**Background**

A maker of household tumble dryers needs an appliance timer switch. The user turns a knob on the console to a drying time and presses a separate start button. The timer then runs down unattended and switches off the heater and the drum motor. 300,000 are needed a year.

**Goals**

- Timed drying: at least 75 minutes of tumbling.
- Automatic drying: time runs down only while the dryer's thermostat, in series with the heater, is open.
- Both programmes share one turn of the knob, which shows the progress and keeps its place through a power cut.
- The heater goes off 5 to 10 minutes before the drum.
- Any setting can be reached by hand from any other, with at most 0.4 N m. Any stop withstands 1 N m.
- The timer fits to the console from behind without loose fasteners, except one earthing screw, and can be removed for service.

**Constraints**

- Supply 120/240 V, 60 Hz. Heater 20 A at 240 V; drum motor 6 A at 120 V; 5,000 cycles.
- IEC 60730-2-7. Open contacts stand at least 0.8 mm apart, and live parts at least 3 mm from earthed metal.
- Room behind the console, as fitted: 80 mm wide, 115 mm high, 70 mm deep. Mass up to 300 g.
- The console is 0.9 mm steel sheet and may be pierced to suit.
- The knob takes a 6.35 mm shaft, 4.75 mm over its flat, with at least 15 mm free. The shaft's end takes a 100 N push and 50 N sideways.
- The harness has receptacles for 6.35 x 0.81 mm tabs, pushed on with up to 80 N.
- Air up to 60 °C, with lint.
- Factory cost: 6 US dollars at most.

**Design reasoning**

**A knob that is also the clock hand**

The knob has to show progress and keep its place when the power fails. An encoder with relays would need a supply, a memory and a separate drive for the knob, which is hard to fit into 6 dollars. I let a small synchronous gearmotor turn the knob's own shaft, and put cams on that shaft to work the switches. A power cut then simply stops everything where it stands.

Two programmes share 360°. At 2° a minute a turn takes 180 minutes. Timed drying ends at 198° and the automatic programme at 360°. The heater's lobes end 18° before the drum's, which gives 9 minutes of cool-down.

A bought 120 V, 3 W gearmotor makes 4 turns an hour, so I need 12:1. Two stages do it: 13 to 24 teeth at module 0.6, then 10 to 65 at module 0.8. The motor's gearing can't be driven backwards, so the hand needs a slip clutch. The large cam gear runs free on the camstack's hub, and a four-fingered spring presses it onto the camstack's face. With about 18 N and a friction of 0.23, acting at radii of about 21.5 and 19.5 mm, it slips at 18 × 0.23 × 0.041 = 0.17 N m. The cams and the pawl need an estimated 0.06 to 0.1 N m, so the clutch carries them.

**Breaking 20 A at a creeping speed**

A lobe lifts its follower 2.3 mm over 20°, which takes 10 minutes. If the contacts opened down the same slope, the follower would move only 0.23 mm a minute, and 20 A would arc for far too long. So each lobe ends in a step. The follower drops off it, and the blade's own spring throws the contacts apart.

The price is direction: turned back, a step would run into the follower's leg. Symmetrical lobes would allow both directions but lose the quick break. I keep the steps and add a ratchet of 60 teeth with a sprung pawl, so the knob goes clockwise only. Any setting can still be reached, by going round.

Three bought snap switches would take a large share of the cost, so I make leaf switches: two phosphor bronze blades each, 0.38 x 8 mm, with bought silver tin oxide contacts. The cam blade carries the follower. Its contact crosses a 1.1 mm gap, then lifts the contact blade off a post, which gives force and wipe. Fully lifted, the cam blade is bent about 3.3 mm over 26.5 mm: 1.5 × 110,000 × 0.38 × 3.3 / 26.5² ≈ 295 MPa, which spring-temper bronze, yielding at over 500 MPa, bears cold; its loss of force at the 110 to 120 °C that the heater's contacts may reach is to be tested. At 20 A a blade of about 0.8 mΩ makes 0.3 W.

The heater and drum switches are obvious. A third returns the timer motor to neutral during timed drying. In the automatic programme it's open from 228° on, and the return then goes through a 4.5 kΩ resistor and the heater. With the thermostat closed, the motor and its resistor have the same line at both ends and the motor stops. With it open, the path sees 240 V. The resistor then takes 0.0295² × 4,500 = 3.9 W, so I buy a 5 W one, whose derating in 60 °C air is still to be checked.

The thermostat must not stop the timer on a half-closed contact. If the heater's automatic lobe followed the drum's, as in timed drying, its contacts would stop the motor at first touch and carry 20 A barely pressed, a fire risk. So it starts at 202° and is up when the drum switch closes, at about 222°. It starts no earlier, because its follower must still be down when timed drying ends. The motor switch has a second lobe, from 202 to 228°, which runs the timer until the drum's lobe is up too; otherwise it could stop with 6 A on the drum's barely touching contacts. The price is that the heater's switch closes before the drum's, so this relies on a centrifugal switch on the drum motor, in the heater's other line.

**Three switches in 70 mm of depth**

If the switches stood in one row, 8 mm blades with 3 mm between them would need an 11 mm pitch. Set round the cams at 0, 90 and 180°, they need only 5 mm. The timer reaches about 60 mm behind the console; the single row would add 12 mm and miss the limit.

The tracks' low radii grow toward the front: 12.5, 14.9 and 17.3 mm. Each is 0.1 mm larger than the crown behind it, so the camstack draws from its mould and drops in past the blades. The drum switch stands on a ledge 10 mm further forward. That lets one terminal, with rivet holes at two levels, serve all seven places.

**The box and the plate**

The box must insulate. A folded steel one of the same size has about 14,500 mm² of sheet, 104 g at 0.91 mm, against 46 g for 2 mm walls in plastic. That would bring my 235 g to about 293 g before the insulating liner it needs, so the mass limit rules it out. I mould the housing in flame-retardant PBT with 30 % glass, in a straight pull with no slides. Barriers 1.2 mm thick stand between each switch's two tabs.

The front is closed by 0.91 mm galvanised steel, which keeps lint out, bears the shaft and carries the earth. Screwing it to the console would mean loose fasteners, so it has two hooks that twist into slots. The room under a hook is 1.89 mm, less 1.3 mm of dimple: 0.59 mm for a 0.9 mm sheet, so it sits 0.3 mm tight. A sprung arm drops its tip into a hole and stops the timer from twisting back; lifting it frees the timer, once the earthing screw that goes through the arm is out.

The knob's push goes through an 11 mm flange on the shaft to the housing's floor, with the motor's gear case flat behind it: 100 / 59 ≈ 1.7 MPa. The sideways 50 N bends the flatted shaft where it leaves the hub: 50 × 17 / 15 ≈ 57 MPa, which glass-filled polyamide bears, with some 80 MPa left when moist and at 60 °C.

**What 300,000 a year asks**

This volume pays for moulds and progressive dies. The shaft is parted along its axis, so that the knob's seat needs no draft. The camstack is PBT, with slides for the retaining ring's groove. The cam gear is acetal and the intermediate gear PA6, so unlike plastics mesh. The pawl is acetal, because its arm is its spring. Plate, blades, terminals and clutch spring are stamped. Motor, resistor, contacts, rivets, ring, shim, screws, washer and receptacles are bought.

**Getting the cams past the blades**

Contacts and terminals are riveted to the blades first. The intermediate gear goes into the housing, because the motor switch would later block its wheel. The terminals follow through the floor and are staked behind it. Cam gear, spring, shim and ring go on the camstack, and the shaft is pressed in from behind. With the pawl on its peg, four pins of the nest rise through the floor and hold the cam blades and the pawl aside while this set is lowered in at Off. Then come the plate and its front screw, the motor, and two screws from behind. One of these runs through to the plate; its spring washer keeps up the earth bond as the plastic settles. Leads and resistor come last.

**Check against the brief**

- Timed drying: met. The drum switch closes at about 24° and opens at 198°, 87 minutes against 75.
- Automatic drying: met by the circuit while the heater's switch is closed. In the cool-down, and for up to 3 minutes from a setting between 222 and 228°, time runs whatever the thermostat does. That departs from the brief and stays open until the buyer answers. Between about 214 and 222° the heater's switch is closed and the drum's open: without the centrifugal switch, a knob left there would heat a standing drum.
- One turn, place kept through a power cut: met by the layout.
- Cool-down: met, 9 minutes in both programmes, within the 5 to 10.
- Any setting by hand: met, clockwise only. Someone who overshoots has to go round.
- Knob torque: 0.23 to 0.27 N m, met at usual friction. The most is needed near 222°, where all three followers climb together: about 0.07 N m for them and 0.03 for the pawl and bearings, besides the clutch. At 1.4 times the usual friction it reaches (18 × 0.23 × 0.041 + 0.1) × 1.4 = 0.38 N m, too near the 0.4 to call met; a clutch spring of 22 N would make it about 0.43 N m, a miss, so the spring must be held under 19 N. The 0.38 N m is only 0.02 N m under the limit, on estimated friction, so the knob's torque is to be measured.
- Stop: the pawl should hold about 1.5 N m; to be tested.
- Mounting and removal: met in layout; the arm's force, about 15 N, is to be tested.
- 20 A, 6 A, 5,000 cycles and IEC 60730-2-7: to be tested. The cam doesn't force the contacts apart; only about 1.9 N of spring and the blow of the drop do, so welding is the thing to watch. Welded, the heater's would heat a standing drum, so its other line must run through a centrifugal switch on the drum motor. The drum's would run the timer on into the next programme, heat included; a cut-off for that has yet to be settled with the buyer.
- Contact gap: 1.1 mm as drawn. A post 0.1 mm low lets the contact, further out, down by about 0.2 mm and leaves 1.1 − 0.2 = 0.9 mm, where a gap drawn at 0.9 mm would leave 0.7 mm, a miss. The wider gap costs 0.2 mm of wipe and a minute of drying. The cams' 0.1 mm of play in their bearings can take up to 0.1 mm more, down to the limit, with nothing left for the tolerances of track and follower. The posts must stand higher, unless a full sum shows that they needn't, and the gap is to be measured at the end of both programmes, with the cams pushed toward each blade.
- Clearance: met, 8.7 − 5.2 = 3.5 mm, against 3 mm, between the motor pinion's front (5.2 mm from the housing's back) and the blade above it (8.7 mm). The pinion is 3 mm wide for this; 0.5 mm more would leave 3.0 mm and nothing for tolerance.
- Room: met, 70 x 104 x 60 mm in 80 x 115 x 70 mm. Mass: met, 235 g of 300 g.
- Knob shaft: met, 17 mm free of the hub, where 15 mm are asked. The shaft and the floor bear the push and side load by calculation; the plate's two screws and two hooks, which pass the push on to the console, are to be tested.
- Tabs: met in size. At 80 N the staked ears press on the floor with 55 MPa, which the PBT, good for about 120 MPa, bears.
- 60 °C and lint: to be tested. There's no gasket, and the heater's contacts may run 50 to 60 K over the air.
- Cost: not costed, so the 6 dollars aren't shown; pieces, bought parts and assembly have to be added up before release. The shared terminal and blades, the leaf switches and the straight-pull housing serve it.

Two more weak spots remain. A knob left between 24 and 34° tumbles unheated for up to 5 minutes. The heater's contacts then close at less than 0.23 mm a minute, at first barely pressed under 20 A: an open fire risk. Unless tests clear it, that lobe must start before the drum's, as in the automatic programme. The motor screw's head lies close beside the motor's can, so only a plain, slim bit reaches it.

The centrifugal switch is a part of the dryer, and the model that follows doesn't have it. Next:

1. Settle the centrifugal switch with the buyer. It holds up release, as the heater's automatic lobe relies on it.
2. Measure the contact gap.
3. Measure the knob's torque. Release waits for both measurements, as either could come out at its limit.

design.py (build123d, millimetres) builds the pieces and their assembly, and ends with product, the parts list, where each made piece names the folder of its shop programs. Its other words: bodies: what moves as one, the first standing still; joins: how the copies of a body hold; joints: a tree, each at 0 in the pose drawn; holds_by: the pair that keeps a setting, or hand, or load; flexible: thin and springy; couples: gears, screws, belts and cables; followers: pushed along until they touch; cables: drawn only; order: each copy with the way it comes from, and how far; show: about six seconds of the product at work; stands: false if it is held, hung or bolted down; mounted: what a wall, door or bench holds; set: formed after fitting; part_of: the larger machine; limbs: a latch, tab or flap that bends as part of its piece; yearly: how many are made in a year; spec: the ratings, loads, sizes and flows of such a product; turn: leaves its place by turning. Part 1 of 2:

FILE: design.py
"""Cycle timer of a tumble dryer: a gearmotor turns three cams through a slip clutch, and the cams work three leaf switches.
The followers drop off steps, so a pawl lets the knob turn clockwise only.

Pieces are drawn about the shaft: Z runs from the housing's back toward the knob, Y is up.
"""
from math import acos, atan2, cos, degrees, pi, radians, sin, sqrt, tan

from build123d import *


# Front plate: its hooks twist into two slots of a console of 0.9 mm sheet, and draw it 0.3 mm tight on the dimples.
# It lies behind the console, out of reach. A screw through the hole in its arm earths it to the console.
# The through screw bonds the motor to it; a spring washer under the head keeps up the pressure as the housing settles.
PLATE_T, PLATE_W, PLATE_R = 0.91, 70, 0.8
FACE_Z = 33
RIM_Z = FACE_Z - PLATE_T
PLATE_MID, PLATE_H = -4, 84.5
SHOULDER_Y = 34
TOP_NOTCH, LOW_NOTCH = (-18, 32.5), (22.3, -39.8)
HOOK_W, HOOK_NECK, HOOK_RISE = 13.4, 8, 2.8
HOOK_ROOT, HOOK_FROM, HOOK_TO = 41.5, 44, 50.25
HOOK_CORNER, HOOK_LEAD = (4, 8), 30  # the crease runs out past the leading edge, so that all of that is turned up
HOOKS = [Pos(0, PLATE_MID) * Rot(Z=turn) for turn in (0, 180)]
STOP_X, STOP_Y = (8, 10.5), 42.75
ARM_X, ARM_Y, ARM_END, ARM_HOLE_Y, ARM_HOLE_D = 26, -56.5, 29.5, -49.5, 4
TIP_W, TIP_H, TIP_ROOT = 1.6, 2, ARM_Y + PLATE_R
DIMPLE_X, DIMPLE_D, DIMPLE_H = 24, 5.4, 1.3
COLLAR_D, COLLAR_H = 9.2, 1.5
RECESS_AT, RECESS_R, RECESS_DEEP = (17.3, 30), 3.9, 2.6
NUT_D, NUT_H, NUT_BORE, THREAD_D = 4.5, 1.1, 2.7, 3
SCREW_AT, SCREW_D, SCREW_HEAD, SCREW_L = (0, -36.6), 2.9, 5.6, 12.7
CLEAR_D, PILOT_D, SINK_DEEP = 3.2, 2.25, 0.7
WASHER_D, WASHER_T = 6, 0.5  # NF E 25-511 Z M3

# Housing
BOX_W, BOX_TOP, BOX_BOTTOM, BOX_R = 69.8, 34, -41.2, 2.4
DRAFT = 2
WALL, CORE_DRAFT = 2, 0.6
CHANNEL_Y, CHANNEL_W, CHANNEL_DEEP = (10.4, -12.8), 8.6, 0.5
LEDGE_AT, LEDGE_Z = (-16, 18), 10
LUG_H = 0.5
RELIEF_AT, RELIEF = (8, -24), 0.4  # the rim is lower under the plate's arm, which so bends with the whole corner, by 15 N
POST_D, POST_H = 5.4, 6
BOSS_D = 6.4
EAR_AT = (-28, 2)
PAD_H = 1.5  # round each terminal slot
BARRIER_L, BARRIER_T = 13, 1.2  # between the two tabs of each switch
HOLD_D = 3  # holes for the pins that hold blades and pawl aside while the cams go in
PLAY, SLIP_FIT, PRESS_FIT = 0.2, 0.15, 0.09  # of the bearings, and of pieces that are pushed or pressed together
END_PLAY, GEAR_END_PLAY, JOURNAL_Z = 0.3, 0.4, 0.6  # at each end of the cam set and of the intermediate gear

# Knob shaft: the standard 1/4 inch D-shaft of appliance knobs
SHAFT_D, SHAFT_OVER_FLAT, SHAFT_OUT = 6.35, 4.75, 20
FLAT_X = SHAFT_OVER_FLAT - SHAFT_D / 2
BARREL_D, BARREL_Z, JOURNAL_D, FLANGE_D, CORE_D = 8.4, 27, 6.6, 11, 4
RIB_L, RIB_R = 5, 0.8  # four crush ribs take up its play in the hub

# Camstack: 2 degrees a minute
HUB_D, HUB_FLAT, HUB_OUT = 9, 3, 3
SEAT_D, SEAT_FLATS = 13, 11
CAM_Z, ROW_Z, TRACK_W = 3.9, 7.7, 5  # the rear face, the first follower's level, and the step to the next
LIFT, RISE, UNDERCUT = 2.3, 20, 4  # a lobe rises over 20 degrees and ends in an undercut step
TIMED_OFF, AUTO_OFF, COOL_DOWN = 198, 360, 18  # degrees: 87 minutes of timed drying, then the automatic cycle; each ends with 9 minutes unheated
# Degrees from the end of a programme to the foot of each lobe. In timed drying the heater closes 10 degrees after the drum.
# In the automatic cycle it closes first, so that the thermostat can't stop the timer on half-closed contacts.
DRUM_ON, HEAT_ON, EARLY_ON = 10, 22, 4
PAST = 0.5
# Each switch: its turn round the cam, how far its follower stands past the track's crown, the track's low radius, and its lobes.
# The drum switch also feeds the timer motor, so it closes only as the knob is set.
# The motor switch returns that motor to neutral in timed drying, and in the automatic cycle until the drum's lobe is up. Then it is open, and the motor
# runs through the resistor and the idle heater, only while the dryer's thermostat is open.
SWITCHES = {
    "heater": (90, 2, 12.5, [(HEAT_ON, TIMED_OFF - COOL_DOWN), (TIMED_OFF + EARLY_ON, AUTO_OFF - COOL_DOWN)]),
    "motor": (180, 6, 14.9, [(EARLY_ON, TIMED_OFF), (TIMED_OFF + EARLY_ON, TIMED_OFF + DRUM_ON + RISE)]),
    "drum": (0, 7, 17.3, [(DRUM_ON, TIMED_OFF), (TIMED_OFF + DRUM_ON, AUTO_OFF)]),
}
TRACK_Z = [CAM_Z] + [ROW_Z + TRACK_W * (k + 0.5) for k in range(len(SWITCHES))]

# Ratchet: the pawl falls in about 2 degrees before each follower drops, so that no step can be turned back into a blade.
# The pawl's X runs along the ratchet and its Y away from it.
RATCHET_R, RATCHET_DEEP, RATCHET_TEETH, BACK_PLAY = 19.8, 0.7, 60, 3.8
PAWL_L, PAWL_T, PAWL_W, PAWL_ANGLE, PAWL_PRESS = 17, 1.2, 4.5, 20, 0.6
PAWL_Z, PEG_L, PEG_H, PAWL_WALL = 17.7, 7, 8, 1.6  # its arm stays clear of the cam gear's rim when the knob is pushed in
PAWL_PLACE = Rot(Z=-90) * Pos(0, RATCHET_R, PAWL_Z)
PEG_AT = (-PAWL_L * cos(radians(PAWL_ANGLE)) - PEG_L / 2 - 1, PAWL_L * sin(radians(PAWL_ANGLE)) - PAWL_PRESS)

# Gears: 13 to 24 and 10 to 65, so that four motor turns an hour turn the cams once in 180 minutes
MOTOR_MODULE, MOTOR_TEETH, WHEEL_TEETH = 0.6, 13, 24
MODULE, PINION_TEETH, GEAR_TEETH = 0.8, 10, 65
BACKLASH, SHIFT, GEAR_RIM_R = 0.12, 0.35, 23.2
GEAR_Z, GEAR_W, WEB_T = 23, 4, 2
WEB_Z = GEAR_Z + (GEAR_W - WEB_T) / 2
WHEEL_Z, SPINDLE_D, SPINDLE_JOURNAL_D = 2.8, 10.4, 8.6
SPINDLE_NECK_D = 6  # between pinion and pivot, as stout as lets the cam gear's teeth pass on their way in
PIVOT_X, PIVOT_D = -8.6, 3.5
PIVOT_AT = (PIVOT_X, -sqrt((MODULE * (PINION_TEETH + GEAR_TEETH) / 2) ** 2 - PIVOT_X**2))
OUTPUT_AT = (0, PIVOT_AT[1] + sqrt((MOTOR_MODULE * (MOTOR_TEETH + WHEEL_TEETH) / 2) ** 2 - PIVOT_X**2))

# Clutch: four fingers press with about 18 N. It slips at about 0.17 N m; the cams and the pawl need 0.06 N m, and 0.1 where they rise.
SPRING_T, SPRING_R, SPRING_FREE = 0.38, 1.6, 9  # the last: degrees by which the fingers are bent further than they sit
SPRING_W, FINGERS, FINGER_W = 23, 4, 5
RING_Z, RING_GROOVE, RING_D, RING_T = 29, 10, 20, 1.2  # DIN 6799 size 10
SHIM_D, SHIM_T = 19, 1  # DIN 988
SPRING_Z, GROOVE_Z, KEY_Z = RING_Z - SHIM_T - SPRING_T, RING_Z - PLAY, WEB_Z + WEB_T + 0.5
FINGER_PATH = [(r, z + SPRING_T / 2) for r, z in ((SPRING_W / 2, SPRING_Z), (SPRING_W / 2 + 1, SPRING_Z), (21, WEB_Z + WEB_T), (22.5, WEB_Z + WEB_T))]

# X runs along a blade, the way that the track moves, and Y away from the cam, from the follower's tip.
BLADE_T, BLADE_W, BLADE_R = 0.38, 8, 1.2
CAM_BLADE_FREE, CONTACT_BLADE_FREE = 2.5, 1.6  # degrees by which each is bent further than it sits
ROOT_X, KINK_X, REST_X, LEVEL_X, CONTACT_X = -30.5, -23, -13, -7.5, -3.8
LEG_H, LEG_W, LEG_RAKE, LEG_TAPER = 6.5, 3.6, 0.6, (-5, -2.2)  # the follower
LEAN = 0.4  # its tip moves forward so much for each mm of lift
CONTACT_D, CONTACT_H, CONTACT_GAP = 4, 0.8, 1.1
RIVET_D, RIVET_PITCH, RIVET_HOLE = 1.6, 5, 1.7

# Terminals: the standard 6.35 x 0.81 quick-connect tab
TAB_W, TAB_T, TAB_L, TAB_HOLE, TAB_GRIP = 6.35, 0.81, 11, 1.7, 8
NECK_W, HEAD_W, STAKE_H, STAKE_W, TAB_PITCH = 8.4, 10.4, 1, 10.4, 7.8
EYE_D, EYE_Z = 1.3, -1.2  # for the resistor's lead
HEAD_TOP = ROW_Z + TRACK_W + BLADE_W / 2
RESISTOR_TAB_AT = (29, -0.5)

CAM_ROOT_Y = LEG_H + 0.3
MATE_ROOT_Y = CAM_ROOT_Y + TAB_PITCH - TAB_T - BLADE_T
MATE_Y = LEG_H + BLADE_T + 2 * CONTACT_H + CONTACT_GAP
CAM_BLADE = [(ROOT_X - RIVET_PITCH, CAM_ROOT_Y), (KINK_X, CAM_ROOT_Y), (LEVEL_X, LEG_H), (-BLADE_T / 2 - LEG_RAKE, LEG_H), (-BLADE_T / 2, 0)]
CONTACT_BLADE = [(ROOT_X - RIVET_PITCH, MATE_ROOT_Y), (KINK_X, MATE_ROOT_Y), (LEVEL_X, MATE_Y), (CONTACT_X + CONTACT_D / 2, MATE_Y)]

# Gearmotor and its wiring
CAN_AT, CAN_D, CAN_DEEP, EAR_T, EAR_HOLE, NOSE_D, SPIGOT_D = (0, 1), 46, 20, 1, 3.6, 16, 9.6
HOOD_X, HOOD_W, HOOD_TOP = -2, 11.5, 29.5
LEAD_Y, LEAD_Z, LEAD_D, LINK_D = 27, -15.5, 2.2, 1.6
WIRE_D, RESISTOR_D, RESISTOR_Z = 0.8, 4.8, (-3.3, -16)
RESISTOR_AT = (RESISTOR_TAB_AT[0] + (TAB_T + WIRE_D) / 2, -8.8)
EYE_EDGE = (RESISTOR_TAB_AT[0], RESISTOR_TAB_AT[1] - EYE_D / 2)
SPLICE_Z, SPLICE_L, SPLICE_Y = -21, 5.5, 0.8
CRIMP_X, CRIMP_AT = (-8, -2), (1.2, -TAB_L - 1.9)

AXIS_HEIGHT = PLATE_T - ARM_Y


def polar(r, angle):
    return r * cos(radians(angle)), r * sin(radians(angle))


def rounded(corners):
    """A face from corners (x, y) or (x, y, radius), anticlockwise."""
    with BuildSketch(mode=Mode.PRIVATE) as face:
        Polygon(*[c[:2] for c in corners], align=None)
        for x, y, r in (c for c in corners if len(c) == 3):
            fillet(face.vertices().sort_by_distance((x, y, 0))[0], r)
    return face.sketch


def strip(path, t, r):
    """The section of a sheet t thick whose middle follows path, with bends of inside radius r."""
    points = [Vector(p) for p in path]
    normals = [(b - a).normalized().rotate(Axis.Z, 90) for a, b in zip(points, points[1:])]
    sides = []
    for side in (-t / 2, t / 2):
        corners = [tuple(points[0] + normals[0] * side)[:2]]
        for p, a, b in zip(points[1:], normals, normals[1:]):
            q = p + (a + b) * (side / (1 + a.dot(b)))
            corners.append((q.X, q.Y, r if a.cross(b).Z * side > 0 else r + t))
        sides.append(corners + [tuple(points[-1] + normals[-1] * side)[:2]])
    return rounded(sides[0] + sides[1][::-1])


def teeth(module, count, shift):
    """An involute gear's outline, with a tooth on +X."""
    pitch = module * count / 2
    base, tip, root = pitch * cos(radians(20)), pitch + module * (1 + shift), pitch - module * (1.25 - shift)
    thick = module * (pi / 2 + 2 * shift * tan(radians(20))) - BACKLASH / 2

    def half(r):
        roll = acos(min(1, base / r))
        return degrees(thick / 2 / pitch + tan(radians(20)) - radians(20) - tan(roll) + roll)

    start, step = max(base, root), 360 / count
    flank, gap = [start, (2 * start + tip) / 3, tip], [start, root] if root < start else [root]
    with BuildLine(mode=Mode.PRIVATE) as tooth:
        ThreePointArc([polar(r, -half(r)) for r in flank])
        Line(polar(tip, -half(tip)), polar(tip, half(tip)))
        ThreePointArc([polar(r, half(r)) for r in flank])
        Polyline([polar(r, half(r)) for r in gap] + [polar(r, step - half(r)) for r in gap[::-1]])
    return Face(Wire([edge.rotate(Axis.Z, k * step) for k in range(count) for edge in tooth.edges()]))


def flatted(d, flat=None, count=1):
    """A circle with flats at that distance from its middle, the first on +X."""
    with BuildSketch(mode=Mode.PRIVATE) as face:
        Circle(d / 2)
        if flat:
            with PolarLocations(flat + d / 2, count):
                Rectangle(d, d, mode=Mode.SUBTRACT)
    return face.sketch


def heading(a, b):
    return degrees(atan2(b[1] - a[1], b[0] - a[0]))


def switch_place(name):
    """The follower's tip on the track's low radius, in the middle of the blade's width."""
    turn, ahead, low, _ = SWITCHES[name]
    return Rot(Z=turn) * Pos(ahead + BLADE_T, sqrt(low**2 - ahead**2), ROW_Z + TRACK_W * list(SWITCHES).index(name))


def tabs_place(name):
    """Midway between a switch's two terminals, on the housing's back. The drum switch stands on the ledge."""
    place = switch_place(name)
    return place * Pos(ROOT_X, (CAM_ROOT_Y + MATE_ROOT_Y) / 2, LEDGE_Z * (name == "drum") - place.position.Z)


def terminal_places():
    """Each switch's line and load terminal, then the resistor's."""
    return [tabs_place(name) * Pos(Y=side * TAB_PITCH / 2) for name in SWITCHES for side in (-1, 1)] + [Pos(*RESISTOR_TAB_AT) * Rot(Z=90)]


def plate_outline():
    """The flat of the plate, without the hooks and the arm's tip."""
    side, edge, relief = PLATE_W / 2, PLATE_H / 2, 1
    seat = [(HOOK_W / 2 + 1.5 * relief, edge, 0.5), (HOOK_W / 2 + relief / 2, HOOK_ROOT, 0.5), (-STOP_X[0] + 0.5, HOOK_ROOT, 0.5), (-STOP_X[0], STOP_Y, 0.6), (-STOP_X[1], STOP_Y, 0.8)]
    tip = TIP_W / 2 + relief
    return [
        (side, PLATE_MID + edge, 2.2),
        *[(x, PLATE_MID + y, r) for x, y, r in seat],
        (-STOP_X[1], TOP_NOTCH[1], 0.5), (*TOP_NOTCH, 0.5), (TOP_NOTCH[0], SHOULDER_Y, 0.5),
        (-side, SHOULDER_Y, 2), (-side, PLATE_MID - edge, 2),
        *[(-x, PLATE_MID - y, r) for x, y, r in seat],
        (STOP_X[1], LOW_NOTCH[1], 0.5), (*LOW_NOTCH, 1), (LOW_NOTCH[0], ARM_Y, 1),
        (ARM_X - tip - 0.4, ARM_Y, 0.5), (ARM_X - tip + 0.2, TIP_ROOT, 0.5), (ARM_X + tip - 0.2, TIP_ROOT, 0.5), (ARM_X + tip + 0.4, ARM_Y, 0.5),
        (ARM_END, ARM_Y, 0.6), (side, BOX_BOTTOM, 2),
    ]


def plate_form(path, r, angle=360):
    """A round form: path runs (radius, height) along the middle of the sheet."""
    with BuildPart(mode=Mode.PRIVATE) as form:
        with BuildSketch(Plane.XZ):
            add(strip(path, PLATE_T, r))
        revolve(revolution_arc=angle)
    return form.part


def hook_head(stock):
    """The upper hook's head, seen from the front."""
    half, neck, low, top = HOOK_W / 2 + stock, HOOK_W / 2 - HOOK_NECK - stock, HOOK_FROM - stock, HOOK_TO + stock
    return rounded([(-half, low, 0.6), (neck, low), (neck, HOOK_FROM + 0.5), (half, HOOK_FROM + 0.5), (half, top, 1), (-half, top, 1.5)])


def plate_hook(stock):
    """The upper hook: a stepped neck, and a head with one corner turned up as a lead-in."""
    step, half = (HOOK_ROOT + HOOK_FROM) / 2, HOOK_W / 2
    crease = Plane((-half, HOOK_TO - HOOK_CORNER[1], HOOK_RISE), x_dir=(-HOOK_CORNER[1], HOOK_CORNER[0], 0), z_dir=(*HOOK_CORNER, 0))
    with BuildPart(mode=Mode.PRIVATE) as hook:
        with BuildSketch(crease):
            add(strip([(-HOOK_W, 0), (0, 0), polar(half, HOOK_LEAD)], PLATE_T, PLATE_R))
        extrude(amount=2 * HOOK_W, both=True)
        extrude(hook_head(stock), HOOK_W, mode=Mode.INTERSECT)
        with BuildSketch(Plane.YZ.offset(half - HOOK_NECK / 2)):
            add(strip([(HOOK_ROOT - 1, 0), (step - 0.5, 0), (step + 0.5, HOOK_RISE), (HOOK_FROM + 1, HOOK_RISE)], PLATE_T, PLATE_R))
        extrude(amount=HOOK_NECK / 2 + stock, both=True)
    return hook.part


def plate_recess(stock):
    """The U-shaped recess, open toward +Y."""
    reach = RECESS_R + RECESS_DEEP + 2
    path = [(0, -RECESS_DEEP), (RECESS_R, -RECESS_DEEP), (reach - 1.6, 0), (reach, 0)]
    with BuildPart(mode=Mode.PRIVATE) as recess:
        add(plate_form(path, PLATE_R, 180), rotation=(0, 0, 180))
        with BuildSketch(Plane.XZ):
            add(strip([(-x, z) for x, z in path[:0:-1]] + path[1:], PLATE_T, PLATE_R))
        extrude(amount=RECESS_AT[1] - PLATE_MID - PLATE_H / 2 - stock)
    return recess.part


def make_front_plate(stock=0):
    """Z = 0 is the middle of the sheet; stock is what stands beyond the outline before it is trimmed."""
    t, dimple, collar, sink = PLATE_T, DIMPLE_D / 2, (COLLAR_D + PLATE_T) / 2, SCREW_HEAD / 2 + 0.2
    forms = [
        ((0, 0), collar + 2, plate_form([(collar + 2, 0), (collar, 0), (collar, COLLAR_H + t / 2)], 0.5)),
        (SCREW_AT, sink + 0.8, plate_form([(sink + 0.8, 0), (sink, 0), (sink - SINK_DEEP, -SINK_DEEP), (CLEAR_D / 2, -SINK_DEEP)], 0.3)),
        *[((x, 0), dimple + 1, plate_form([(0, DIMPLE_H), (dimple - DIMPLE_H, DIMPLE_H), (dimple, 0), (dimple + 1, 0)], 1.5)) for x in (-DIMPLE_X, DIMPLE_X)],
    ]
    recess = Pos(*RECESS_AT) * plate_recess(stock)
    with BuildPart() as plate:
        with BuildSketch():
            add(rounded(plate_outline()))
            if stock:
                offset(amount=stock)
            for at, r, _ in forms:
                with Locations(at):
                    Circle(r, mode=Mode.SUBTRACT)
            with Locations((RECESS_AT[0], RECESS_AT[1] + 10)):
                SlotCenterToCenter(20, recess.bounding_box().size.X, rotation=90, mode=Mode.SUBTRACT)
            with Locations((ARM_X, ARM_HOLE_Y)):
                Circle(ARM_HOLE_D / 2, mode=Mode.SUBTRACT)
            with Locations(PIVOT_AT):
                Circle((PIVOT_D + PLAY) / 2, mode=Mode.SUBTRACT)
        extrude(amount=t / 2, both=True)
        add([Pos(*at) * form for at, _, form in forms] + [recess])
        # Collar in which the through screw rolls four turns of thread
        with Locations((*RECESS_AT, -RECESS_DEEP)):
            Cylinder(NUT_D / 2, NUT_H + t / 2, align=(Align.CENTER, Align.CENTER, Align.MIN))
            Cylinder(NUT_BORE / 2, 2 * RECESS_DEEP, mode=Mode.SUBTRACT)
        with Locations(HOOKS):
            add(plate_hook(stock))
        # The arm's tip drops into the console and stops the timer from twisting back
        with BuildSketch(Plane.YZ.offset(ARM_X)):
            add(strip([(ARM_Y + 2, 0), (ARM_Y - t / 2, 0), (ARM_Y - t / 2, TIP_H + t / 2)], t, PLATE_R))
        extrude(amount=TIP_W / 2 + stock, both=True)
    return plate.part


def ledge(grow=0):
    """The corner of the back that lies nearer the plate."""
    with BuildPart(mode=Mode.PRIVATE) as step:
        with BuildSketch(Plane.XY.offset(LEDGE_Z + grow)):
            with Locations((LEDGE_AT[0] + grow, LEDGE_AT[1] - grow)):
                RectangleRounded(30, 30, 2 + grow, align=(Align.MAX, Align.MIN))
        extrude(amount=-LEDGE_Z - grow - 1, taper=-2 * CORE_DRAFT)
    return step.part

def housing_body():
    """The housing's outside, still solid."""
    with BuildPart(mode=Mode.PRIVATE) as body:
        with BuildSketch(Plane.XY.offset(RIM_Z)):
            with Locations((0, (BOX_TOP + BOX_BOTTOM) / 2)):
                RectangleRounded(BOX_W, BOX_TOP - BOX_BOTTOM, BOX_R)
        extrude(amount=-RIM_Z, taper=DRAFT)
        fillet(body.edges().group_by(Axis.Z)[0], 1)
        add(ledge(), mode=Mode.SUBTRACT)
        with BuildSketch(Plane.XY.offset(RIM_Z)):
            with Locations([(BOX_W / 2 - CHANNEL_DEEP + 1, y) for y in CHANNEL_Y]):
                Trapezoid(CHANNEL_W - 2 * CHANNEL_DEEP + 4, 2, 45, rotation=90)
        extrude(amount=RIM_Z + 1, dir=(-sin(radians(DRAFT)), 0, -cos(radians(DRAFT))), mode=Mode.SUBTRACT)
    return body.part

def housing_room():
    """The housing's hollow, less the bosses, posts and pads that stand in it."""
    with BuildPart(mode=Mode.PRIVATE) as room:
        with BuildSketch(Plane.XY.offset(RIM_Z)):
            with Locations((0, (BOX_TOP + BOX_BOTTOM) / 2)):
                RectangleRounded(BOX_W - 2 * WALL, BOX_TOP - BOX_BOTTOM - 2 * WALL, BOX_R - 0.8)
        extrude(amount=WALL - RIM_Z, taper=DRAFT)
        fillet(room.edges().group_by(Axis.Z)[0], 0.5)
        add(ledge(WALL), mode=Mode.SUBTRACT)
        # Screw bosses, joined to the walls
        for (x, y), top, way in ((SCREW_AT, RIM_Z, -1), (RECESS_AT, RIM_Z - RECESS_DEEP, 1)):
            with BuildSketch(Plane.XY.offset(top)):
                with Locations((x, y + 3 * way)):
                    SlotCenterToCenter(6, BOSS_D, rotation=90)
            extrude(amount=-top, taper=-CORE_DRAFT, mode=Mode.SUBTRACT)
        # A post under each contact blade's slope, for it to rest on
        slope = heading(*CONTACT_BLADE[1:3])
        rest = Pos(REST_X, MATE_Y + (REST_X - LEVEL_X) * tan(radians(slope)), BLADE_W / 2) * Rot(Z=slope) * Pos(Y=-BLADE_T / 2 - BLADE_W * tan(radians(CORE_DRAFT)))
        for name in SWITCHES:
            with BuildSketch(Plane(switch_place(name) * rest)):
                RectangleRounded(2 * WALL, 1.6, 0.5, align=(Align.CENTER, Align.MAX))
            extrude(amount=-switch_place(name).position.Z - BLADE_W / 2, taper=-CORE_DRAFT, mode=Mode.SUBTRACT)
        # The pawl's post, and the peg on it
        with BuildSketch(Plane(PAWL_PLACE * Pos(*PEG_AT))):
            RectangleRounded(PEG_L + 2.5, WALL + 0.8, 1)
        extrude(amount=-PAWL_Z, taper=-CORE_DRAFT, mode=Mode.SUBTRACT)
        with BuildSketch(Plane(PAWL_PLACE * Pos(*PEG_AT))):
            RectangleRounded(PEG_L, WALL, 0.5)
        extrude(amount=PEG_H, taper=CORE_DRAFT, mode=Mode.SUBTRACT)
        with BuildSketch([Plane(place).offset(WALL) for place in terminal_places()]):
            RectangleRounded(HEAD_W + 1, 2 * WALL, 1)
        extrude(amount=PAD_H, mode=Mode.SUBTRACT)
        # A cap keeps the motor screw's tip from the blades
        with Locations((*EAR_AT, WALL)):
            Cylinder(PILOT_D / 2 + 1.1, 3 * WALL, mode=Mode.SUBTRACT)
        # Thrust ring under the intermediate gear
        with Locations((*PIVOT_AT, WALL)):
            Cylinder(SPINDLE_JOURNAL_D / 2 + 1.3, 2 * (WHEEL_Z - WALL - GEAR_END_PLAY), mode=Mode.SUBTRACT)
    return room.part


def housing_back_holes():
    """The holes that are cored from the back"""
    with BuildPart(mode=Mode.PRIVATE) as holes:
        for at, start, end, d in ((RECESS_AT, -POST_H, 2 * WALL, CLEAR_D), (EAR_AT, -POST_H, 1.75 * WALL, PILOT_D), (SCREW_AT, 0, FACE_Z - SCREW_L - 1, CLEAR_D)):
            with BuildSketch(Plane.XY.offset(end)):
                with Locations(at):
                    Circle(d / 2)
            extrude(amount=start - end, taper=-CORE_DRAFT)
    return holes.part


def make_housing():
    with BuildPart() as housing:
        add(housing_body())
        # Posts for the motor's ears
        with BuildSketch(Plane.XY.offset(-POST_H)):
            for at, d in ((RECESS_AT, POST_D), (EAR_AT, BOSS_D)):
                with Locations(at):
                    Circle(d / 2)
        extrude(amount=POST_H + 1, taper=-CORE_DRAFT)
        # Barriers as high as the tabs
        with BuildSketch([Plane(tabs_place(name) * Pos(BARRIER_L / 2 - 4, 0, -TAB_L)) for name in SWITCHES]):
            RectangleRounded(BARRIER_L, BARRIER_T, 0.4)
        extrude(amount=TAB_L + 1, taper=-CORE_DRAFT)
        add(housing_room(), mode=Mode.SUBTRACT)
        # Room for the plate's recess and its countersunk seat
        with BuildSketch(Plane.XY.offset(RIM_Z - RECESS_DEEP)):
            with Locations((RECESS_AT[0], RECESS_AT[1] + 5)):
                SlotCenterToCenter(10, 2 * RECESS_R + 0.7, rotation=90)
        extrude(amount=RECESS_DEEP + 1, taper=-50, mode=Mode.SUBTRACT)
        with Locations((*SCREW_AT, RIM_Z)):
            Cone(2.6, 3.6, SINK_DEEP, align=(Align.CENTER, Align.CENTER, Align.MAX), mode=Mode.SUBTRACT)
        for at, start, d in ((RECESS_AT, 2 * WALL, CLEAR_D), (SCREW_AT, FACE_Z - SCREW_L - 1, PILOT_D)):
            with BuildSketch(Plane.XY.offset(start)):
                with Locations(at):
                    Circle(d / 2)
            extrude(amount=RIM_Z - start, taper=-CORE_DRAFT, mode=Mode.SUBTRACT)
        add(housing_back_holes(), mode=Mode.SUBTRACT)
        with Locations((*RELIEF_AT, RIM_Z - RELIEF)):
            Box(BOX_W, BOX_W, WALL, align=(Align.MIN, Align.MAX, Align.MIN), mode=Mode.SUBTRACT)
        # Lugs that locate the plate by its notches
        with BuildSketch(Plane.XY.offset(RIM_Z - RELIEF)):
            for left, right, y0, y1 in ((TOP_NOTCH[0], -STOP_X[1], TOP_NOTCH[1] + PLAY, BOX_TOP - 0.1), (STOP_X[1], LOW_NOTCH[0], BOX_BOTTOM + 0.1, LOW_NOTCH[1] - PLAY)):
                with Locations(((left + right) / 2, (y0 + y1) / 2)):
                    RectangleRounded(right - left - 2 * PLAY, y1 - y0, 0.5)
        extrude(amount=RELIEF + LUG_H)
        # Bearings, terminal slots and the holding pins' holes in the floor
        for at, d in (((0, 0), JOURNAL_D), (PIVOT_AT, SPINDLE_JOURNAL_D), (OUTPUT_AT, SPIGOT_D)):
            with Locations(at):
                Cylinder((d + PLAY) / 2, 2 * WHEEL_Z, mode=Mode.SUBTRACT)
        with Locations(terminal_places()):
            Box(NECK_W + PLAY, TAB_T + 0.1, 2 * (WALL + PAD_H), mode=Mode.SUBTRACT)
        for place in [switch_place(name) * Pos(REST_X - 0.5, LEG_H - 0.7) for name in SWITCHES] + [PAWL_PLACE * Pos(-7, 1.4)]:
            with Locations((place.position.X, place.position.Y)):
                Cylinder(HOLD_D / 2, 2 * WHEEL_Z, mode=Mode.SUBTRACT)
    return housing.part


def track(name):
    """A cam track: its lobes close the switch, and at the end of each the follower drops off a step."""
    _, _, low, lobes = SWITCHES[name]
    tip = (switch_place(name) * Pos(LEAN * LIFT, LIFT)).position
    zero = heading((0, 0), (tip.X, tip.Y)) - PAST
    following = [start for start, _ in lobes[1:]] + [lobes[0][0] + 360]
    with BuildSketch(mode=Mode.PRIVATE) as outline:
        with BuildLine():
            for (start, drop), again in zip(lobes, following):
                ThreePointArc([polar(low + LIFT * f, zero + start + RISE * f) for f in (0, 0.5, 1)])
                CenterArc((0, 0), low + LIFT, zero + start + RISE, drop - start - RISE)
                Line(polar(low + LIFT, zero + drop), polar(low, zero + drop - UNDERCUT))
                CenterArc((0, 0), low, zero + drop - UNDERCUT, again - drop + UNDERCUT)
        make_face()
    return outline.sketch


def camstack_hollow():
    """The ring-shaped room between the hub and the tracks"""
    radii = [low - 1.3 for _, _, low, _ in SWITCHES.values()] + [RATCHET_R - 1.3]
    levels = [z + WALL for z in TRACK_Z] + [WEB_Z]
    steps = [(r + side, levels[k + up]) for k, r in enumerate(radii) for side, up in ((-0.1, 0), (0, 1))]
    with BuildPart(mode=Mode.PRIVATE) as hollow:
        with BuildSketch(Plane.XZ):
            add(rounded([(SEAT_D / 2 + 0.25, levels[0], 0.8), *[(*step, 0.7) for step in steps[:-1]], steps[-1], (SEAT_D / 2, WEB_Z)]))
        revolve()
    return hollow.part


def make_camstack():
    """Three tracks, the ratchet and the hub in one. They shrink toward the back, so that the set drops in past the blades."""
    with BuildPart() as cam:
        # Tracks, and the ratchet, on whose face the cam gear bears
        for name, start, end in zip(SWITCHES, TRACK_Z, TRACK_Z[1:]):
            disc = extrude(track(name), end - start, taper=CORE_DRAFT, mode=Mode.PRIVATE)
            mirror(disc, Plane.XY.offset(end / 2))
        with BuildSketch(Plane.XY.offset(WEB_Z)):
            Polygon(*[polar(r, 360 * k / RATCHET_TEETH - BACK_PLAY) for k in range(RATCHET_TEETH) for r in (RATCHET_R + RATCHET_DEEP, RATCHET_R)], align=None)
        extrude(amount=TRACK_Z[-1] - WEB_Z, taper=CORE_DRAFT)
        add(camstack_hollow(), mode=Mode.SUBTRACT)
        # The hub: a round seat for the gear, four flats for the spring and a shoulder behind the plate, then the journal
        for section, start, end in (
            (flatted(SEAT_D), WEB_Z, KEY_Z),
            (flatted(SEAT_D - 0.1, SEAT_FLATS / 2, FINGERS), KEY_Z, RIM_Z - END_PLAY),
            (flatted(HUB_D), RIM_Z - END_PLAY, FACE_Z + COLLAR_H),
            (flatted(HUB_D, HUB_FLAT), FACE_Z + COLLAR_H, FACE_Z + HUB_OUT),
        ):
            extrude(Pos(Z=start) * section, end - start, taper=CORE_DRAFT)
        chamfer(cam.edges().group_by(Axis.Z)[-1], 0.3)
        # The ring's groove
        with BuildSketch(Plane.XY.offset(GROOVE_Z)):
            Circle(RING_D / 2)
            Circle(RING_GROOVE / 2, mode=Mode.SUBTRACT)
        extrude(amount=RING_T + PLAY, mode=Mode.SUBTRACT)
        with BuildSketch(Plane.XY.offset(FACE_Z + HUB_OUT)):
            add(flatted(SHAFT_D + SLIP_FIT, FLAT_X + SLIP_FIT / 2))
        extrude(amount=BARREL_Z - FACE_Z - HUB_OUT, taper=-CORE_DRAFT, mode=Mode.SUBTRACT)
        with BuildSketch(Plane.XY.offset(BARREL_Z)):
            Circle((BARREL_D + SLIP_FIT) / 2)
        extrude(amount=-BARREL_Z, taper=-CORE_DRAFT, mode=Mode.SUBTRACT)
    return cam.part


def make_pawl():
    """Its arm springs, and its hub is pressed onto the housing's peg, under the plate. Z = 0 is its foot"""
    with BuildPart() as pawl:
        with BuildSketch():
            with Locations(Pos(Y=-PAWL_PRESS) * Rot(Z=-PAWL_ANGLE)):
                Polygon((0, 0), (-PAWL_T * tan(radians(PAWL_ANGLE)), PAWL_T), (-PAWL_L - 1, PAWL_T), (-PAWL_L - 1, 0), align=None)
            with Locations(PEG_AT):
                RectangleRounded(PEG_L + 2 * PAWL_WALL, WALL + 2 * PAWL_WALL, 1)
            fillet(vertices().sort_by_distance((PEG_AT[0] + PEG_L / 2 + PAWL_WALL, PEG_AT[1], 0))[:2], 0.6)
        extrude(amount=PAWL_W, taper=CORE_DRAFT)
        with BuildSketch(Plane.XY.offset(PAWL_W)):
            with Locations(PEG_AT):
                RectangleRounded(PEG_L + 2 * PAWL_WALL - 0.5, WALL + 2 * PAWL_WALL - 0.5, 1)
        extrude(amount=RIM_Z - END_PLAY - PAWL_Z - PAWL_W, taper=CORE_DRAFT)
        with BuildSketch():
            with Locations(PEG_AT):
                RectangleRounded(PEG_L - PRESS_FIT, WALL - PRESS_FIT, 0.5 - PRESS_FIT / 2)
        extrude(amount=RIM_Z - PAWL_Z, taper=CORE_DRAFT, mode=Mode.SUBTRACT)
    return pawl.part


def shaft_cores():
    """The long core in the barrel and the pit in the tip."""
    with BuildPart(mode=Mode.PRIVATE) as cores:
        with BuildSketch(Plane.XY.offset(JOURNAL_Z)):
            Circle(CORE_D / 2)
        extrude(amount=BARREL_Z - WALL - JOURNAL_Z, taper=CORE_DRAFT)
        with Locations((0, 0, FACE_Z + SHAFT_OUT)):
            Cone(0.4, 0.8, 0.5, align=(Align.CENTER, Align.CENTER, Align.MAX))
    return cores.part


def make_knob_shaft():
    """Its flat turns the camstack."""
    tip = FACE_Z + SHAFT_OUT
    proud = (SLIP_FIT + PRESS_FIT) / 2 + (FACE_Z + HUB_OUT - BARREL_Z) * tan(radians(CORE_DRAFT))
    rear = BARREL_D / 2 + (BARREL_Z - CAM_Z) * tan(radians(CORE_DRAFT))
    with BuildPart() as shaft:
        with BuildSketch(Plane.XZ):
            add(rounded([
                (0, JOURNAL_Z), (JOURNAL_D / 2 - 0.4, JOURNAL_Z), (JOURNAL_D / 2, JOURNAL_Z + 0.4), (JOURNAL_D / 2, WALL + END_PLAY),
                (FLANGE_D / 2, WALL + END_PLAY), (FLANGE_D / 2, CAM_Z - END_PLAY), (rear, CAM_Z - END_PLAY), (BARREL_D / 2, BARREL_Z),
                (SHAFT_D / 2, BARREL_Z), (SHAFT_D / 2, tip - 1.6, 2), (SHAFT_D / 2 - 0.9, tip, 0.5), (0, tip),
            ]))
        revolve()
        with BuildSketch(Plane.XZ):
            Polygon((FLAT_X, BARREL_Z), (SHAFT_D, BARREL_Z), (SHAFT_D, tip), (FLAT_X - 0.4, tip), (FLAT_X, tip - 0.8), align=None)
        extrude(amount=SHAFT_D, both=True, mode=Mode.SUBTRACT)
        with BuildSketch(Plane.XY.offset(BARREL_Z)):
            for side in (-1, 1):
                with Locations((FLAT_X + proud - RIB_R, 2 * side), polar(SHAFT_D / 2 + proud - RIB_R, 140 * side)):
                    Circle(RIB_R)
        extrude(amount=RIB_L, taper=CORE_DRAFT)
        add(shaft_cores(), mode=Mode.SUBTRACT)
    return shaft.part


def make_cam_gear():
    """Free on the hub, its web between the clutch spring and the camstack"""
    with BuildPart() as gear:
        with BuildSketch(Plane.XY.offset(GEAR_Z)):
            add(teeth(MODULE, GEAR_TEETH, -SHIFT))
            Circle(GEAR_RIM_R, mode=Mode.SUBTRACT)
        extrude(amount=GEAR_W)
        with BuildSketch(Plane.XY.offset(WEB_Z)):
            Circle(GEAR_RIM_R + 0.7)
            Circle((SEAT_D + PLAY) / 2, mode=Mode.SUBTRACT)
        extrude(amount=WEB_T)
        fillet([face.outer_wire().edge() for face in gear.faces().filter_by(Plane.XY).sort_by(Axis.Z)[1:3]], 0.4)
        with BuildSketch(Plane.XY.offset(GEAR_Z)):
            Circle((SEAT_D + PLAY) / 2 + WEB_T)
            Circle((SEAT_D + PLAY) / 2, mode=Mode.SUBTRACT)
        extrude(amount=WEB_Z - GEAR_Z)
    return gear.part


def intermediate_core():
    """The hollow that is cored from behind"""
    r = SPINDLE_D / 2 - WALL
    with BuildPart(mode=Mode.PRIVATE) as core:
        with BuildSketch(Plane.XZ):
            Polygon((0, JOURNAL_Z), (r, JOURNAL_Z), (r - 0.2, GEAR_Z - 3), (1.05, GEAR_Z - 1.5), (0.95, RIM_Z - 2.5), (0, RIM_Z - 2.5), align=None)
        revolve()
    return core.part


def make_intermediate_gear():
    """Wheel and pinion on one hollow spindle. Only its pivot shows."""
    pinion_z, pinion_w, shoulder = GEAR_Z - 1, GEAR_W + 1.8, RIM_Z - GEAR_END_PLAY
    with BuildPart() as gear:
        with BuildSketch(Plane.XZ):
            Polygon(
                (0, JOURNAL_Z), (SPINDLE_JOURNAL_D / 2, JOURNAL_Z), (SPINDLE_JOURNAL_D / 2, WHEEL_Z), (SPINDLE_D / 2 + 0.3, WHEEL_Z), (SPINDLE_D / 2, pinion_z),
                (SPINDLE_NECK_D / 2 + 0.15, pinion_z), (SPINDLE_NECK_D / 2, shoulder), (PIVOT_D / 2, shoulder),
                (PIVOT_D / 2 - 0.02, FACE_Z + 0.2), (PIVOT_D / 2 - 0.2, FACE_Z + 0.4), (1.1, FACE_Z + 0.4), (0.7, FACE_Z - 0.6), (0, FACE_Z - 0.6),
                align=None,
            )
        revolve()
        extrude(Pos(Z=WHEEL_Z) * teeth(MOTOR_MODULE, WHEEL_TEETH, -SHIFT), GEAR_W - 1, taper=CORE_DRAFT)
        extrude(Pos(Z=pinion_z) * teeth(MODULE, PINION_TEETH, SHIFT), pinion_w, taper=CORE_DRAFT)
        add(intermediate_core(), mode=Mode.SUBTRACT)
    return gear.part


def make_clutch_spring():
    """Keyed by four flats; its fingers are bent further than they sit"""
    with BuildPart() as spring:
        with BuildSketch(Plane.XY.offset(SPRING_Z)):
            Rectangle(SPRING_W, SPRING_W)
            chamfer(vertices(), (SPRING_W - FINGER_W) / 2)
            add(flatted(SEAT_D + 0.1, SEAT_FLATS / 2 + 0.05, FINGERS), mode=Mode.SUBTRACT)
        extrude(amount=SPRING_T)
        with BuildSketch([Plane.XZ.rotated((0, 0, 360 * k / FINGERS)) for k in range(FINGERS)]):
            add(strip(FINGER_PATH, SPRING_T, SPRING_R))
        extrude(amount=FINGER_W / 2, both=True)
    return spring.part


def blade(path):
    """A bent strip with holes for two rivets and a contact."""
    with BuildPart() as leaf:
        with BuildSketch():
            add(strip(path, BLADE_T, BLADE_R))
        extrude(amount=BLADE_W / 2, both=True)
        with BuildSketch(Plane.XZ):
            with Locations((ROOT_X - RIVET_PITCH / 2, 0), (ROOT_X + RIVET_PITCH / 2, 0), (CONTACT_X, 0)):
                Circle(RIVET_HOLE / 2)
        extrude(amount=-2 * MATE_ROOT_Y, mode=Mode.SUBTRACT)
    return leaf.part


def make_cam_blade():
    """Its narrow leg presses on the track with 0.6 N when open and 2.5 N when closed, and pulls the contacts apart with 1.9 N"""
    with BuildPart() as leaf:
        add(blade(CAM_BLADE))
        with BuildSketch(Plane.XZ):
            Polygon((LEG_TAPER[0], BLADE_W / 2), (LEG_TAPER[1], LEG_W / 2), (1, LEG_W / 2), (1, BLADE_W / 2), align=None)
            mirror(about=Plane.XZ)
        extrude(amount=2 * LEG_H, both=True, mode=Mode.SUBTRACT)
    return leaf.part


def make_contact_blade():
    """Rests on its post until the cam blade meets it, and then gives 0.4 mm and presses the contacts with about 0.9 N"""
    return blade(CONTACT_BLADE)


def make_contact():
    """A domed bimetal contact rivet, as set; its head bears on z = 0"""
    r, tail_r, end = RIVET_D / 2, 1.2, -BLADE_T - 0.5
    crown, rim = (0, CONTACT_H), (CONTACT_D / 2, CONTACT_H - 0.25)
    with BuildPart() as contact:
        with BuildSketch(Plane.XZ):
            with BuildLine():
                Polyline(crown, (0, end), (tail_r, end), (tail_r, -BLADE_T), (r, -BLADE_T), (r, 0), (CONTACT_D / 2, 0), rim)
                TangentArc(crown, rim, tangent=(1, 0))
            make_face()
        revolve()
    return contact.part


def terminal_outline(staked=True):
    """(x, z) from the tab's tip; z = 0 is the housing's back."""
    tab, neck, head, seat = TAB_W / 2, NECK_W / 2, HEAD_W / 2, WALL + PAD_H
    high = STAKE_H * (STAKE_W - TAB_W) / (NECK_W - TAB_W)
    ear = [(tab, -STAKE_H), (STAKE_W / 2, -STAKE_H), (STAKE_W / 2, 0), (neck, 0)] if staked else [(tab, -high), (neck, -high)]
    right = [(tab - 0.9, -TAB_L, 0.5), (tab, 1.2 - TAB_L, 0.5), *ear, (neck, seat), (head, seat, 0.4), (head, HEAD_TOP, 1)]
    return right + [(-x, *rest) for x, *rest in right[::-1]]


TERMINAL_HOLES = [(x * RIVET_PITCH / 2, ROW_Z + row * TRACK_W, RIVET_HOLE) for x in (-1, 1) for row in (0, 1)] + [(0, TAB_GRIP / 2 - TAB_L, TAB_HOLE), (0, EYE_Z, EYE_D)]


def make_terminal(staked=True):
    """Takes a blade at either of two levels. Its shoulders bear inside the floor, its ears are staked behind it."""
    with BuildPart() as terminal:
        with BuildSketch(Plane.XZ):
            add(rounded(terminal_outline(staked)))
            for x, z, d in TERMINAL_HOLES:
                with Locations((x, z)):
                    Circle(d / 2, mode=Mode.SUBTRACT)
        extrude(amount=TAB_T / 2, both=True)
    return terminal.part

def make_gearmotor():
    """Bought: gear case, ear plate, motor can, and the hood from which the leads come."""
    with BuildPart() as motor:
        with BuildSketch():
            with Locations(CAN_AT):
                Circle(CAN_D / 2)
            with Locations(OUTPUT_AT):
                Circle(NOSE_D / 2)
            make_hull()
        extrude(amount=-POST_H - EAR_T)
        with BuildSketch(Plane.XY.offset(-POST_H)):
            for ear in (RECESS_AT, EAR_AT):
                with Locations(ear):
                    Circle(POST_D / 2)
                way = (Vector(CAN_AT) - Vector(ear)).normalized()
                side = way.rotate(Axis.Z, 90)
                Polygon(*[Vector(ear) + way * a + side * b for a, b in ((0, POST_D / 2), (0, -POST_D / 2), (14, -6), (14, 6))], align=None)
            with Locations(RECESS_AT, EAR_AT):
                Circle(EAR_HOLE / 2, mode=Mode.SUBTRACT)
        extrude(amount=-EAR_T)
        with BuildSketch():
            with Locations(CAN_AT):
                Circle(CAN_D / 2 - 0.5)
        extrude(amount=-CAN_DEEP)
        fillet(motor.edges().group_by(Axis.Z)[0], 1.5)
        with BuildSketch(Plane.XY.offset(-POST_H)):
            add(rounded([(HOOD_X - HOOD_W / 2, HOOD_TOP, 1), (HOOD_X - HOOD_W / 2, CAN_D / 3), (HOOD_X + HOOD_W / 2, CAN_D / 3), (HOOD_X + HOOD_W / 2, HOOD_TOP, 4)]))
        extrude(amount=POST_H + 1 - CAN_DEEP)
        with Locations(OUTPUT_AT):
            Cylinder(SPIGOT_D / 2, 2 * WALL)
            Cylinder(1.55, 6 * WALL, mode=Mode.SUBTRACT)
    return motor.part


def make_motor_pinion():
    """The gearmotor's output"""
    with BuildPart() as pinion:
        extrude(Pos(Z=WALL + PLAY) * teeth(MOTOR_MODULE, MOTOR_TEETH, SHIFT), GEAR_W - 1, dir=(0, 0, 1))  # stays 3.5 mm from the live blade in front of it
        Cylinder(1.5, 5 * WALL)
    return pinion.part


def cross_recess(part, top, width, depth, turn=0):
    with BuildPart() as screw:
        add(part)
        for angle in (turn, turn + 90):
            with BuildSketch(Plane.XZ.rotated((0, 0, angle))):
                Polygon((-width / 2, top), (-0.4, top - depth), (0.4, top - depth), (width / 2, top), align=None)
            extrude(amount=0.35, both=True, mode=Mode.SUBTRACT)
    return screw.part


def make_front_screw():
    r, head = SCREW_D / 2, SCREW_HEAD / 2
    with BuildPart() as screw:
        with BuildSketch(Plane.XZ):
            Polygon((0, -SCREW_L + 0.3), (0.5, -SCREW_L + 0.3), (r, 2 - SCREW_L), (r, -SINK_DEEP), (head - SINK_DEEP - 0.1, -SINK_DEEP), (head - 0.05, 0), (head - 0.05, 0.3), (0, 0.3), align=None)
        revolve()
    return cross_recess(screw.part, 0.3, 3.2, 1.7, 15)


def pan_screw(d, length, point):
    with BuildPart() as screw:
        with BuildSketch(Plane.XZ):
            add(rounded([(0, -length), (point[0], -length), (d / 2, point[1] - length), (d / 2, 0), (2.8, 0), (2.8, 2.4, 1.3), (0, 2.4)]))
        revolve()
    return cross_recess(screw.part, 2.4, 3, 1.7)


def make_through_screw():
    return pan_screw(THREAD_D, 40, (1.15, 0.35))


def make_motor_screw():
    return pan_screw(SCREW_D, 9.5, (0.3, 2.3))


def make_rivet():
    """As set, through a blade and a terminal"""
    r, head, high, grip = RIVET_D / 2, 1.4, 0.96, BLADE_T + TAB_T
    with BuildPart() as rivet:
        with BuildSketch(Plane.XZ):
            with BuildLine():
                Polyline((head, 0), (r, 0), (r, -grip), (head, -grip))
                TangentArc((0, high), (head, 0), tangent=(1, 0))
                TangentArc((0, -grip - high), (head, -grip), tangent=(1, 0))
                Line((0, high), (0, -grip - high))
            make_face()
        revolve()
    return rivet.part


def make_retaining_ring():
    """E-clip"""
    with BuildPart() as ring:
        with BuildSketch():
            Circle(RING_D / 2)
            Circle(RING_GROOVE / 2, mode=Mode.SUBTRACT)
            Rectangle(0.85 * RING_GROOVE, RING_D, align=(Align.CENTER, Align.MIN), mode=Mode.SUBTRACT)
        extrude(amount=RING_T)
    return ring.part


def make_shim():
    """Backs the clutch spring all round, where the ring is open"""
    with BuildPart() as shim:
        with BuildSketch():
            Circle(SHIM_D / 2)
            Circle(SEAT_D / 2, mode=Mode.SUBTRACT)
        extrude(amount=SHIM_T)
    return shim.part


def make_washer():
    """Serrated and conical, drawn flat as it sits; it follows 0.4 mm of settling"""
    with BuildPart() as washer:
        with BuildSketch():
            Circle(WASHER_D / 2)
            Circle(CLEAR_D / 2, mode=Mode.SUBTRACT)
        extrude(amount=WASHER_T)
    return washer.part


def make_receptacle(piggyback=False):
    """A flag receptacle for the 6.35 tab, drawn where it sits on a terminal. The piggyback kind offers the harness a tab of its own."""
    with BuildPart() as receptacle:
        with BuildSketch(Plane.XY.offset(TAB_GRIP - TAB_L)):
            with Locations((0, 0.9)):
                RectangleRounded(7.6, 3.4, 1)
            Rectangle(TAB_W + 0.1, TAB_T - 0.04, mode=Mode.SUBTRACT)
            with Locations((-1.8, 1.45), (1.8, 1.45)):
                SlotOverall(2.8, 1.3, mode=Mode.SUBTRACT)
        extrude(amount=-TAB_GRIP - 0.5)
        with BuildSketch(Plane.YZ.offset(CRIMP_X[0])):
            with Locations(CRIMP_AT):
                Circle(1.6)
                Circle(LEAD_D / 2, mode=Mode.SUBTRACT)
        extrude(amount=CRIMP_X[1] - CRIMP_X[0])
        if piggyback:
            with BuildSketch(Plane.YZ):
                add(strip([(-0.6, TAB_GRIP - TAB_L - 0.5), (-3, TAB_GRIP - TAB_L - 0.5), (-3, -TAB_L - 1.5)], TAB_T, 0.4))
            extrude(amount=TAB_W / 2, both=True)
    return receptacle.part


def make_resistor():
    """Stands on the back. Its front lead is hooked through its terminal's eye and soldered there, clear of the harness's receptacle."""
    hook = (0, EYE_EDGE[1] - RESISTOR_AT[1], EYE_Z)
    with BuildPart() as resistor:
        with BuildLine():
            FilletPolyline((0, 0, SPLICE_Z - 4.5), (0, 0, EYE_Z), hook, radius=1)
            TangentArc(hook, (-TAB_T - WIRE_D, *hook[1:]), tangent=(0, 1, 0))
        with BuildSketch(Plane.XY.offset(SPLICE_Z - 4.5)):
            Circle(WIRE_D / 2)
        sweep()
        with BuildSketch(Plane.XZ):
            add(rounded([(0, RESISTOR_Z[1]), (RESISTOR_D / 2, RESISTOR_Z[1], 0.8), (RESISTOR_D / 2, RESISTOR_Z[0], 0.8), (0, RESISTOR_Z[0])]))
        revolve()
    return resistor.part


def make_splice():
    """Crimps the link from the motor's return to the resistor's lead, which runs along Z."""
    with BuildPart() as splice:
        with BuildSketch(Plane.YZ.offset(-SPLICE_L)):
            with Locations((SPLICE_Y, 0)):
                Circle(0.8)
                Circle(0.45, mode=Mode.SUBTRACT)
        extrude(amount=SPLICE_L - 0.6)
        with BuildSketch():
            with Locations((0, 0.45)):
                RectangleRounded(1.8, 2.4, 0.7)
            Circle(WIRE_D / 2, mode=Mode.SUBTRACT)
        extrude(amount=1.1, both=True)
    return splice.part


STAND = Location((0, 0, AXIS_HEIGHT), (90, 0, 0))
# The timer motor's return, on the motor switch, and its feed, on the drum switch
MOTOR_TABS = [place * Rot(Z=180) for place in terminal_places()[3::2]]


def world(x, y, z):
    return [x, -z, AXIS_HEIGHT + y]


def crimp(tab, end):
    """An end of a receptacle's crimp barrel."""
    return list((STAND * MOTOR_TABS[tab] * Pos(CRIMP_X[end], *CRIMP_AT)).position)


if __name__ == "__main__":
    cam_blade, contact_blade, contact = make_cam_blade(), make_contact_blade(), make_contact()
    terminal, rivet = make_terminal(), make_rivet()
    switches = [STAND * switch_place(name) for name in SWITCHES]
    contact_places = [Pos(CONTACT_X, LEG_H + BLADE_T / 2) * Rot(X=-90), Pos(CONTACT_X, MATE_Y - BLADE_T / 2) * Rot(X=90)]
    rivet_places = [Pos(ROOT_X + side * RIVET_PITCH / 2, y) * Rot(X=-90) for y in (CAM_ROOT_Y + BLADE_T / 2, MATE_ROOT_Y + BLADE_T / 2 + TAB_T) for side in (-1, 1)]
    # A tooth of the intermediate pinion points at the shaft; the others are turned into mesh with it
    to_shaft, to_motor = heading(PIVOT_AT, (0, 0)), heading(PIVOT_AT, OUTPUT_AT)
    gear_turn = to_shaft + 180 + 180 / GEAR_TEETH
    motor_turn = to_motor + 180 + 180 / MOTOR_TEETH + (to_motor - to_shaft) * WHEEL_TEETH / MOTOR_TEETH
    behind = Pos(Z=-POST_H - EAR_T) * Rot(X=180)
    assembly = Compound(children=[
        STAND * make_housing(),  # Housing-1
        STAND * Pos(Z=FACE_Z - PLATE_T / 2) * make_front_plate(),  # Front plate-1
        STAND * make_knob_shaft(),  # Knob shaft-1
        STAND * make_camstack(),  # Camstack-1
        STAND * Rot(Z=gear_turn) * make_cam_gear(),  # Cam gear-1
        STAND * make_clutch_spring(),  # Clutch spring-1
        STAND * Pos(Z=RING_Z - SHIM_T) * make_shim(),  # Shim-1
        STAND * Pos(Z=RING_Z) * Rot(Z=45) * make_retaining_ring(),  # Retaining ring-1
        STAND * Pos(*PIVOT_AT) * Rot(Z=to_shaft) * make_intermediate_gear(),  # Intermediate gear-1
        STAND * PAWL_PLACE * make_pawl(),  # Pawl-1
        *[STAND * place * terminal for place in terminal_places()],  # Terminal
        *[switch * cam_blade for switch in switches],  # Cam blade
        *[switch * contact_blade for switch in switches],  # Contact blade
        *[switch * place * contact for switch in switches for place in contact_places],  # Contact
        *[switch * place * rivet for switch in switches for place in rivet_places],  # Rivet
        STAND * make_gearmotor(),  # Gearmotor-1
        STAND * Pos(*OUTPUT_AT) * Rot(Z=motor_turn) * make_motor_pinion(),  # Motor pinion-1
        STAND * Pos(*SCREW_AT, FACE_Z) * make_front_screw(),  # Front screw-1
        STAND * Pos(*RECESS_AT) * behind * make_washer(),  # Spring washer-1
        STAND * Pos(*RECESS_AT, -WASHER_T) * behind * make_through_screw(),  # Through screw-1
        STAND * Pos(*EAR_AT) * behind * make_motor_screw(),  # Motor screw-1
        STAND * MOTOR_TABS[0] * make_receptacle(),  # Receptacle-1
        STAND * MOTOR_TABS[1] * make_receptacle(piggyback=True),  # Piggyback receptacle-1
        STAND * Pos(*RESISTOR_AT) * make_resistor(),  # Resistor-1
        STAND * Pos(*RESISTOR_AT, SPLICE_Z) * make_splice(),  # Splice-1
    ])

MOTOR = "synchronous timer gearmotor 120 V 60 Hz 3 W 30 mA, impedance protected, 0.067 rpm, 0.056 N m"
CLOCKWISE, FRONT, BACK = [0, 1, 0], [0, -1, 0], [0, 1, 0]
# Each blade with its terminal, contact and rivets: cam blade, then contact blade, of each switch
LEAVES = [(f"{kind}-{n + 1}", f"Terminal-{2 * n + k + 1}", f"Contact-{2 * n + k + 1}", [f"Rivet-{4 * n + 2 * k + j}" for j in (1, 2)]) for n in range(3) for k, kind in enumerate(("Cam blade", "Contact blade"))]
limbs, followers, leaf_steps = [], [], []
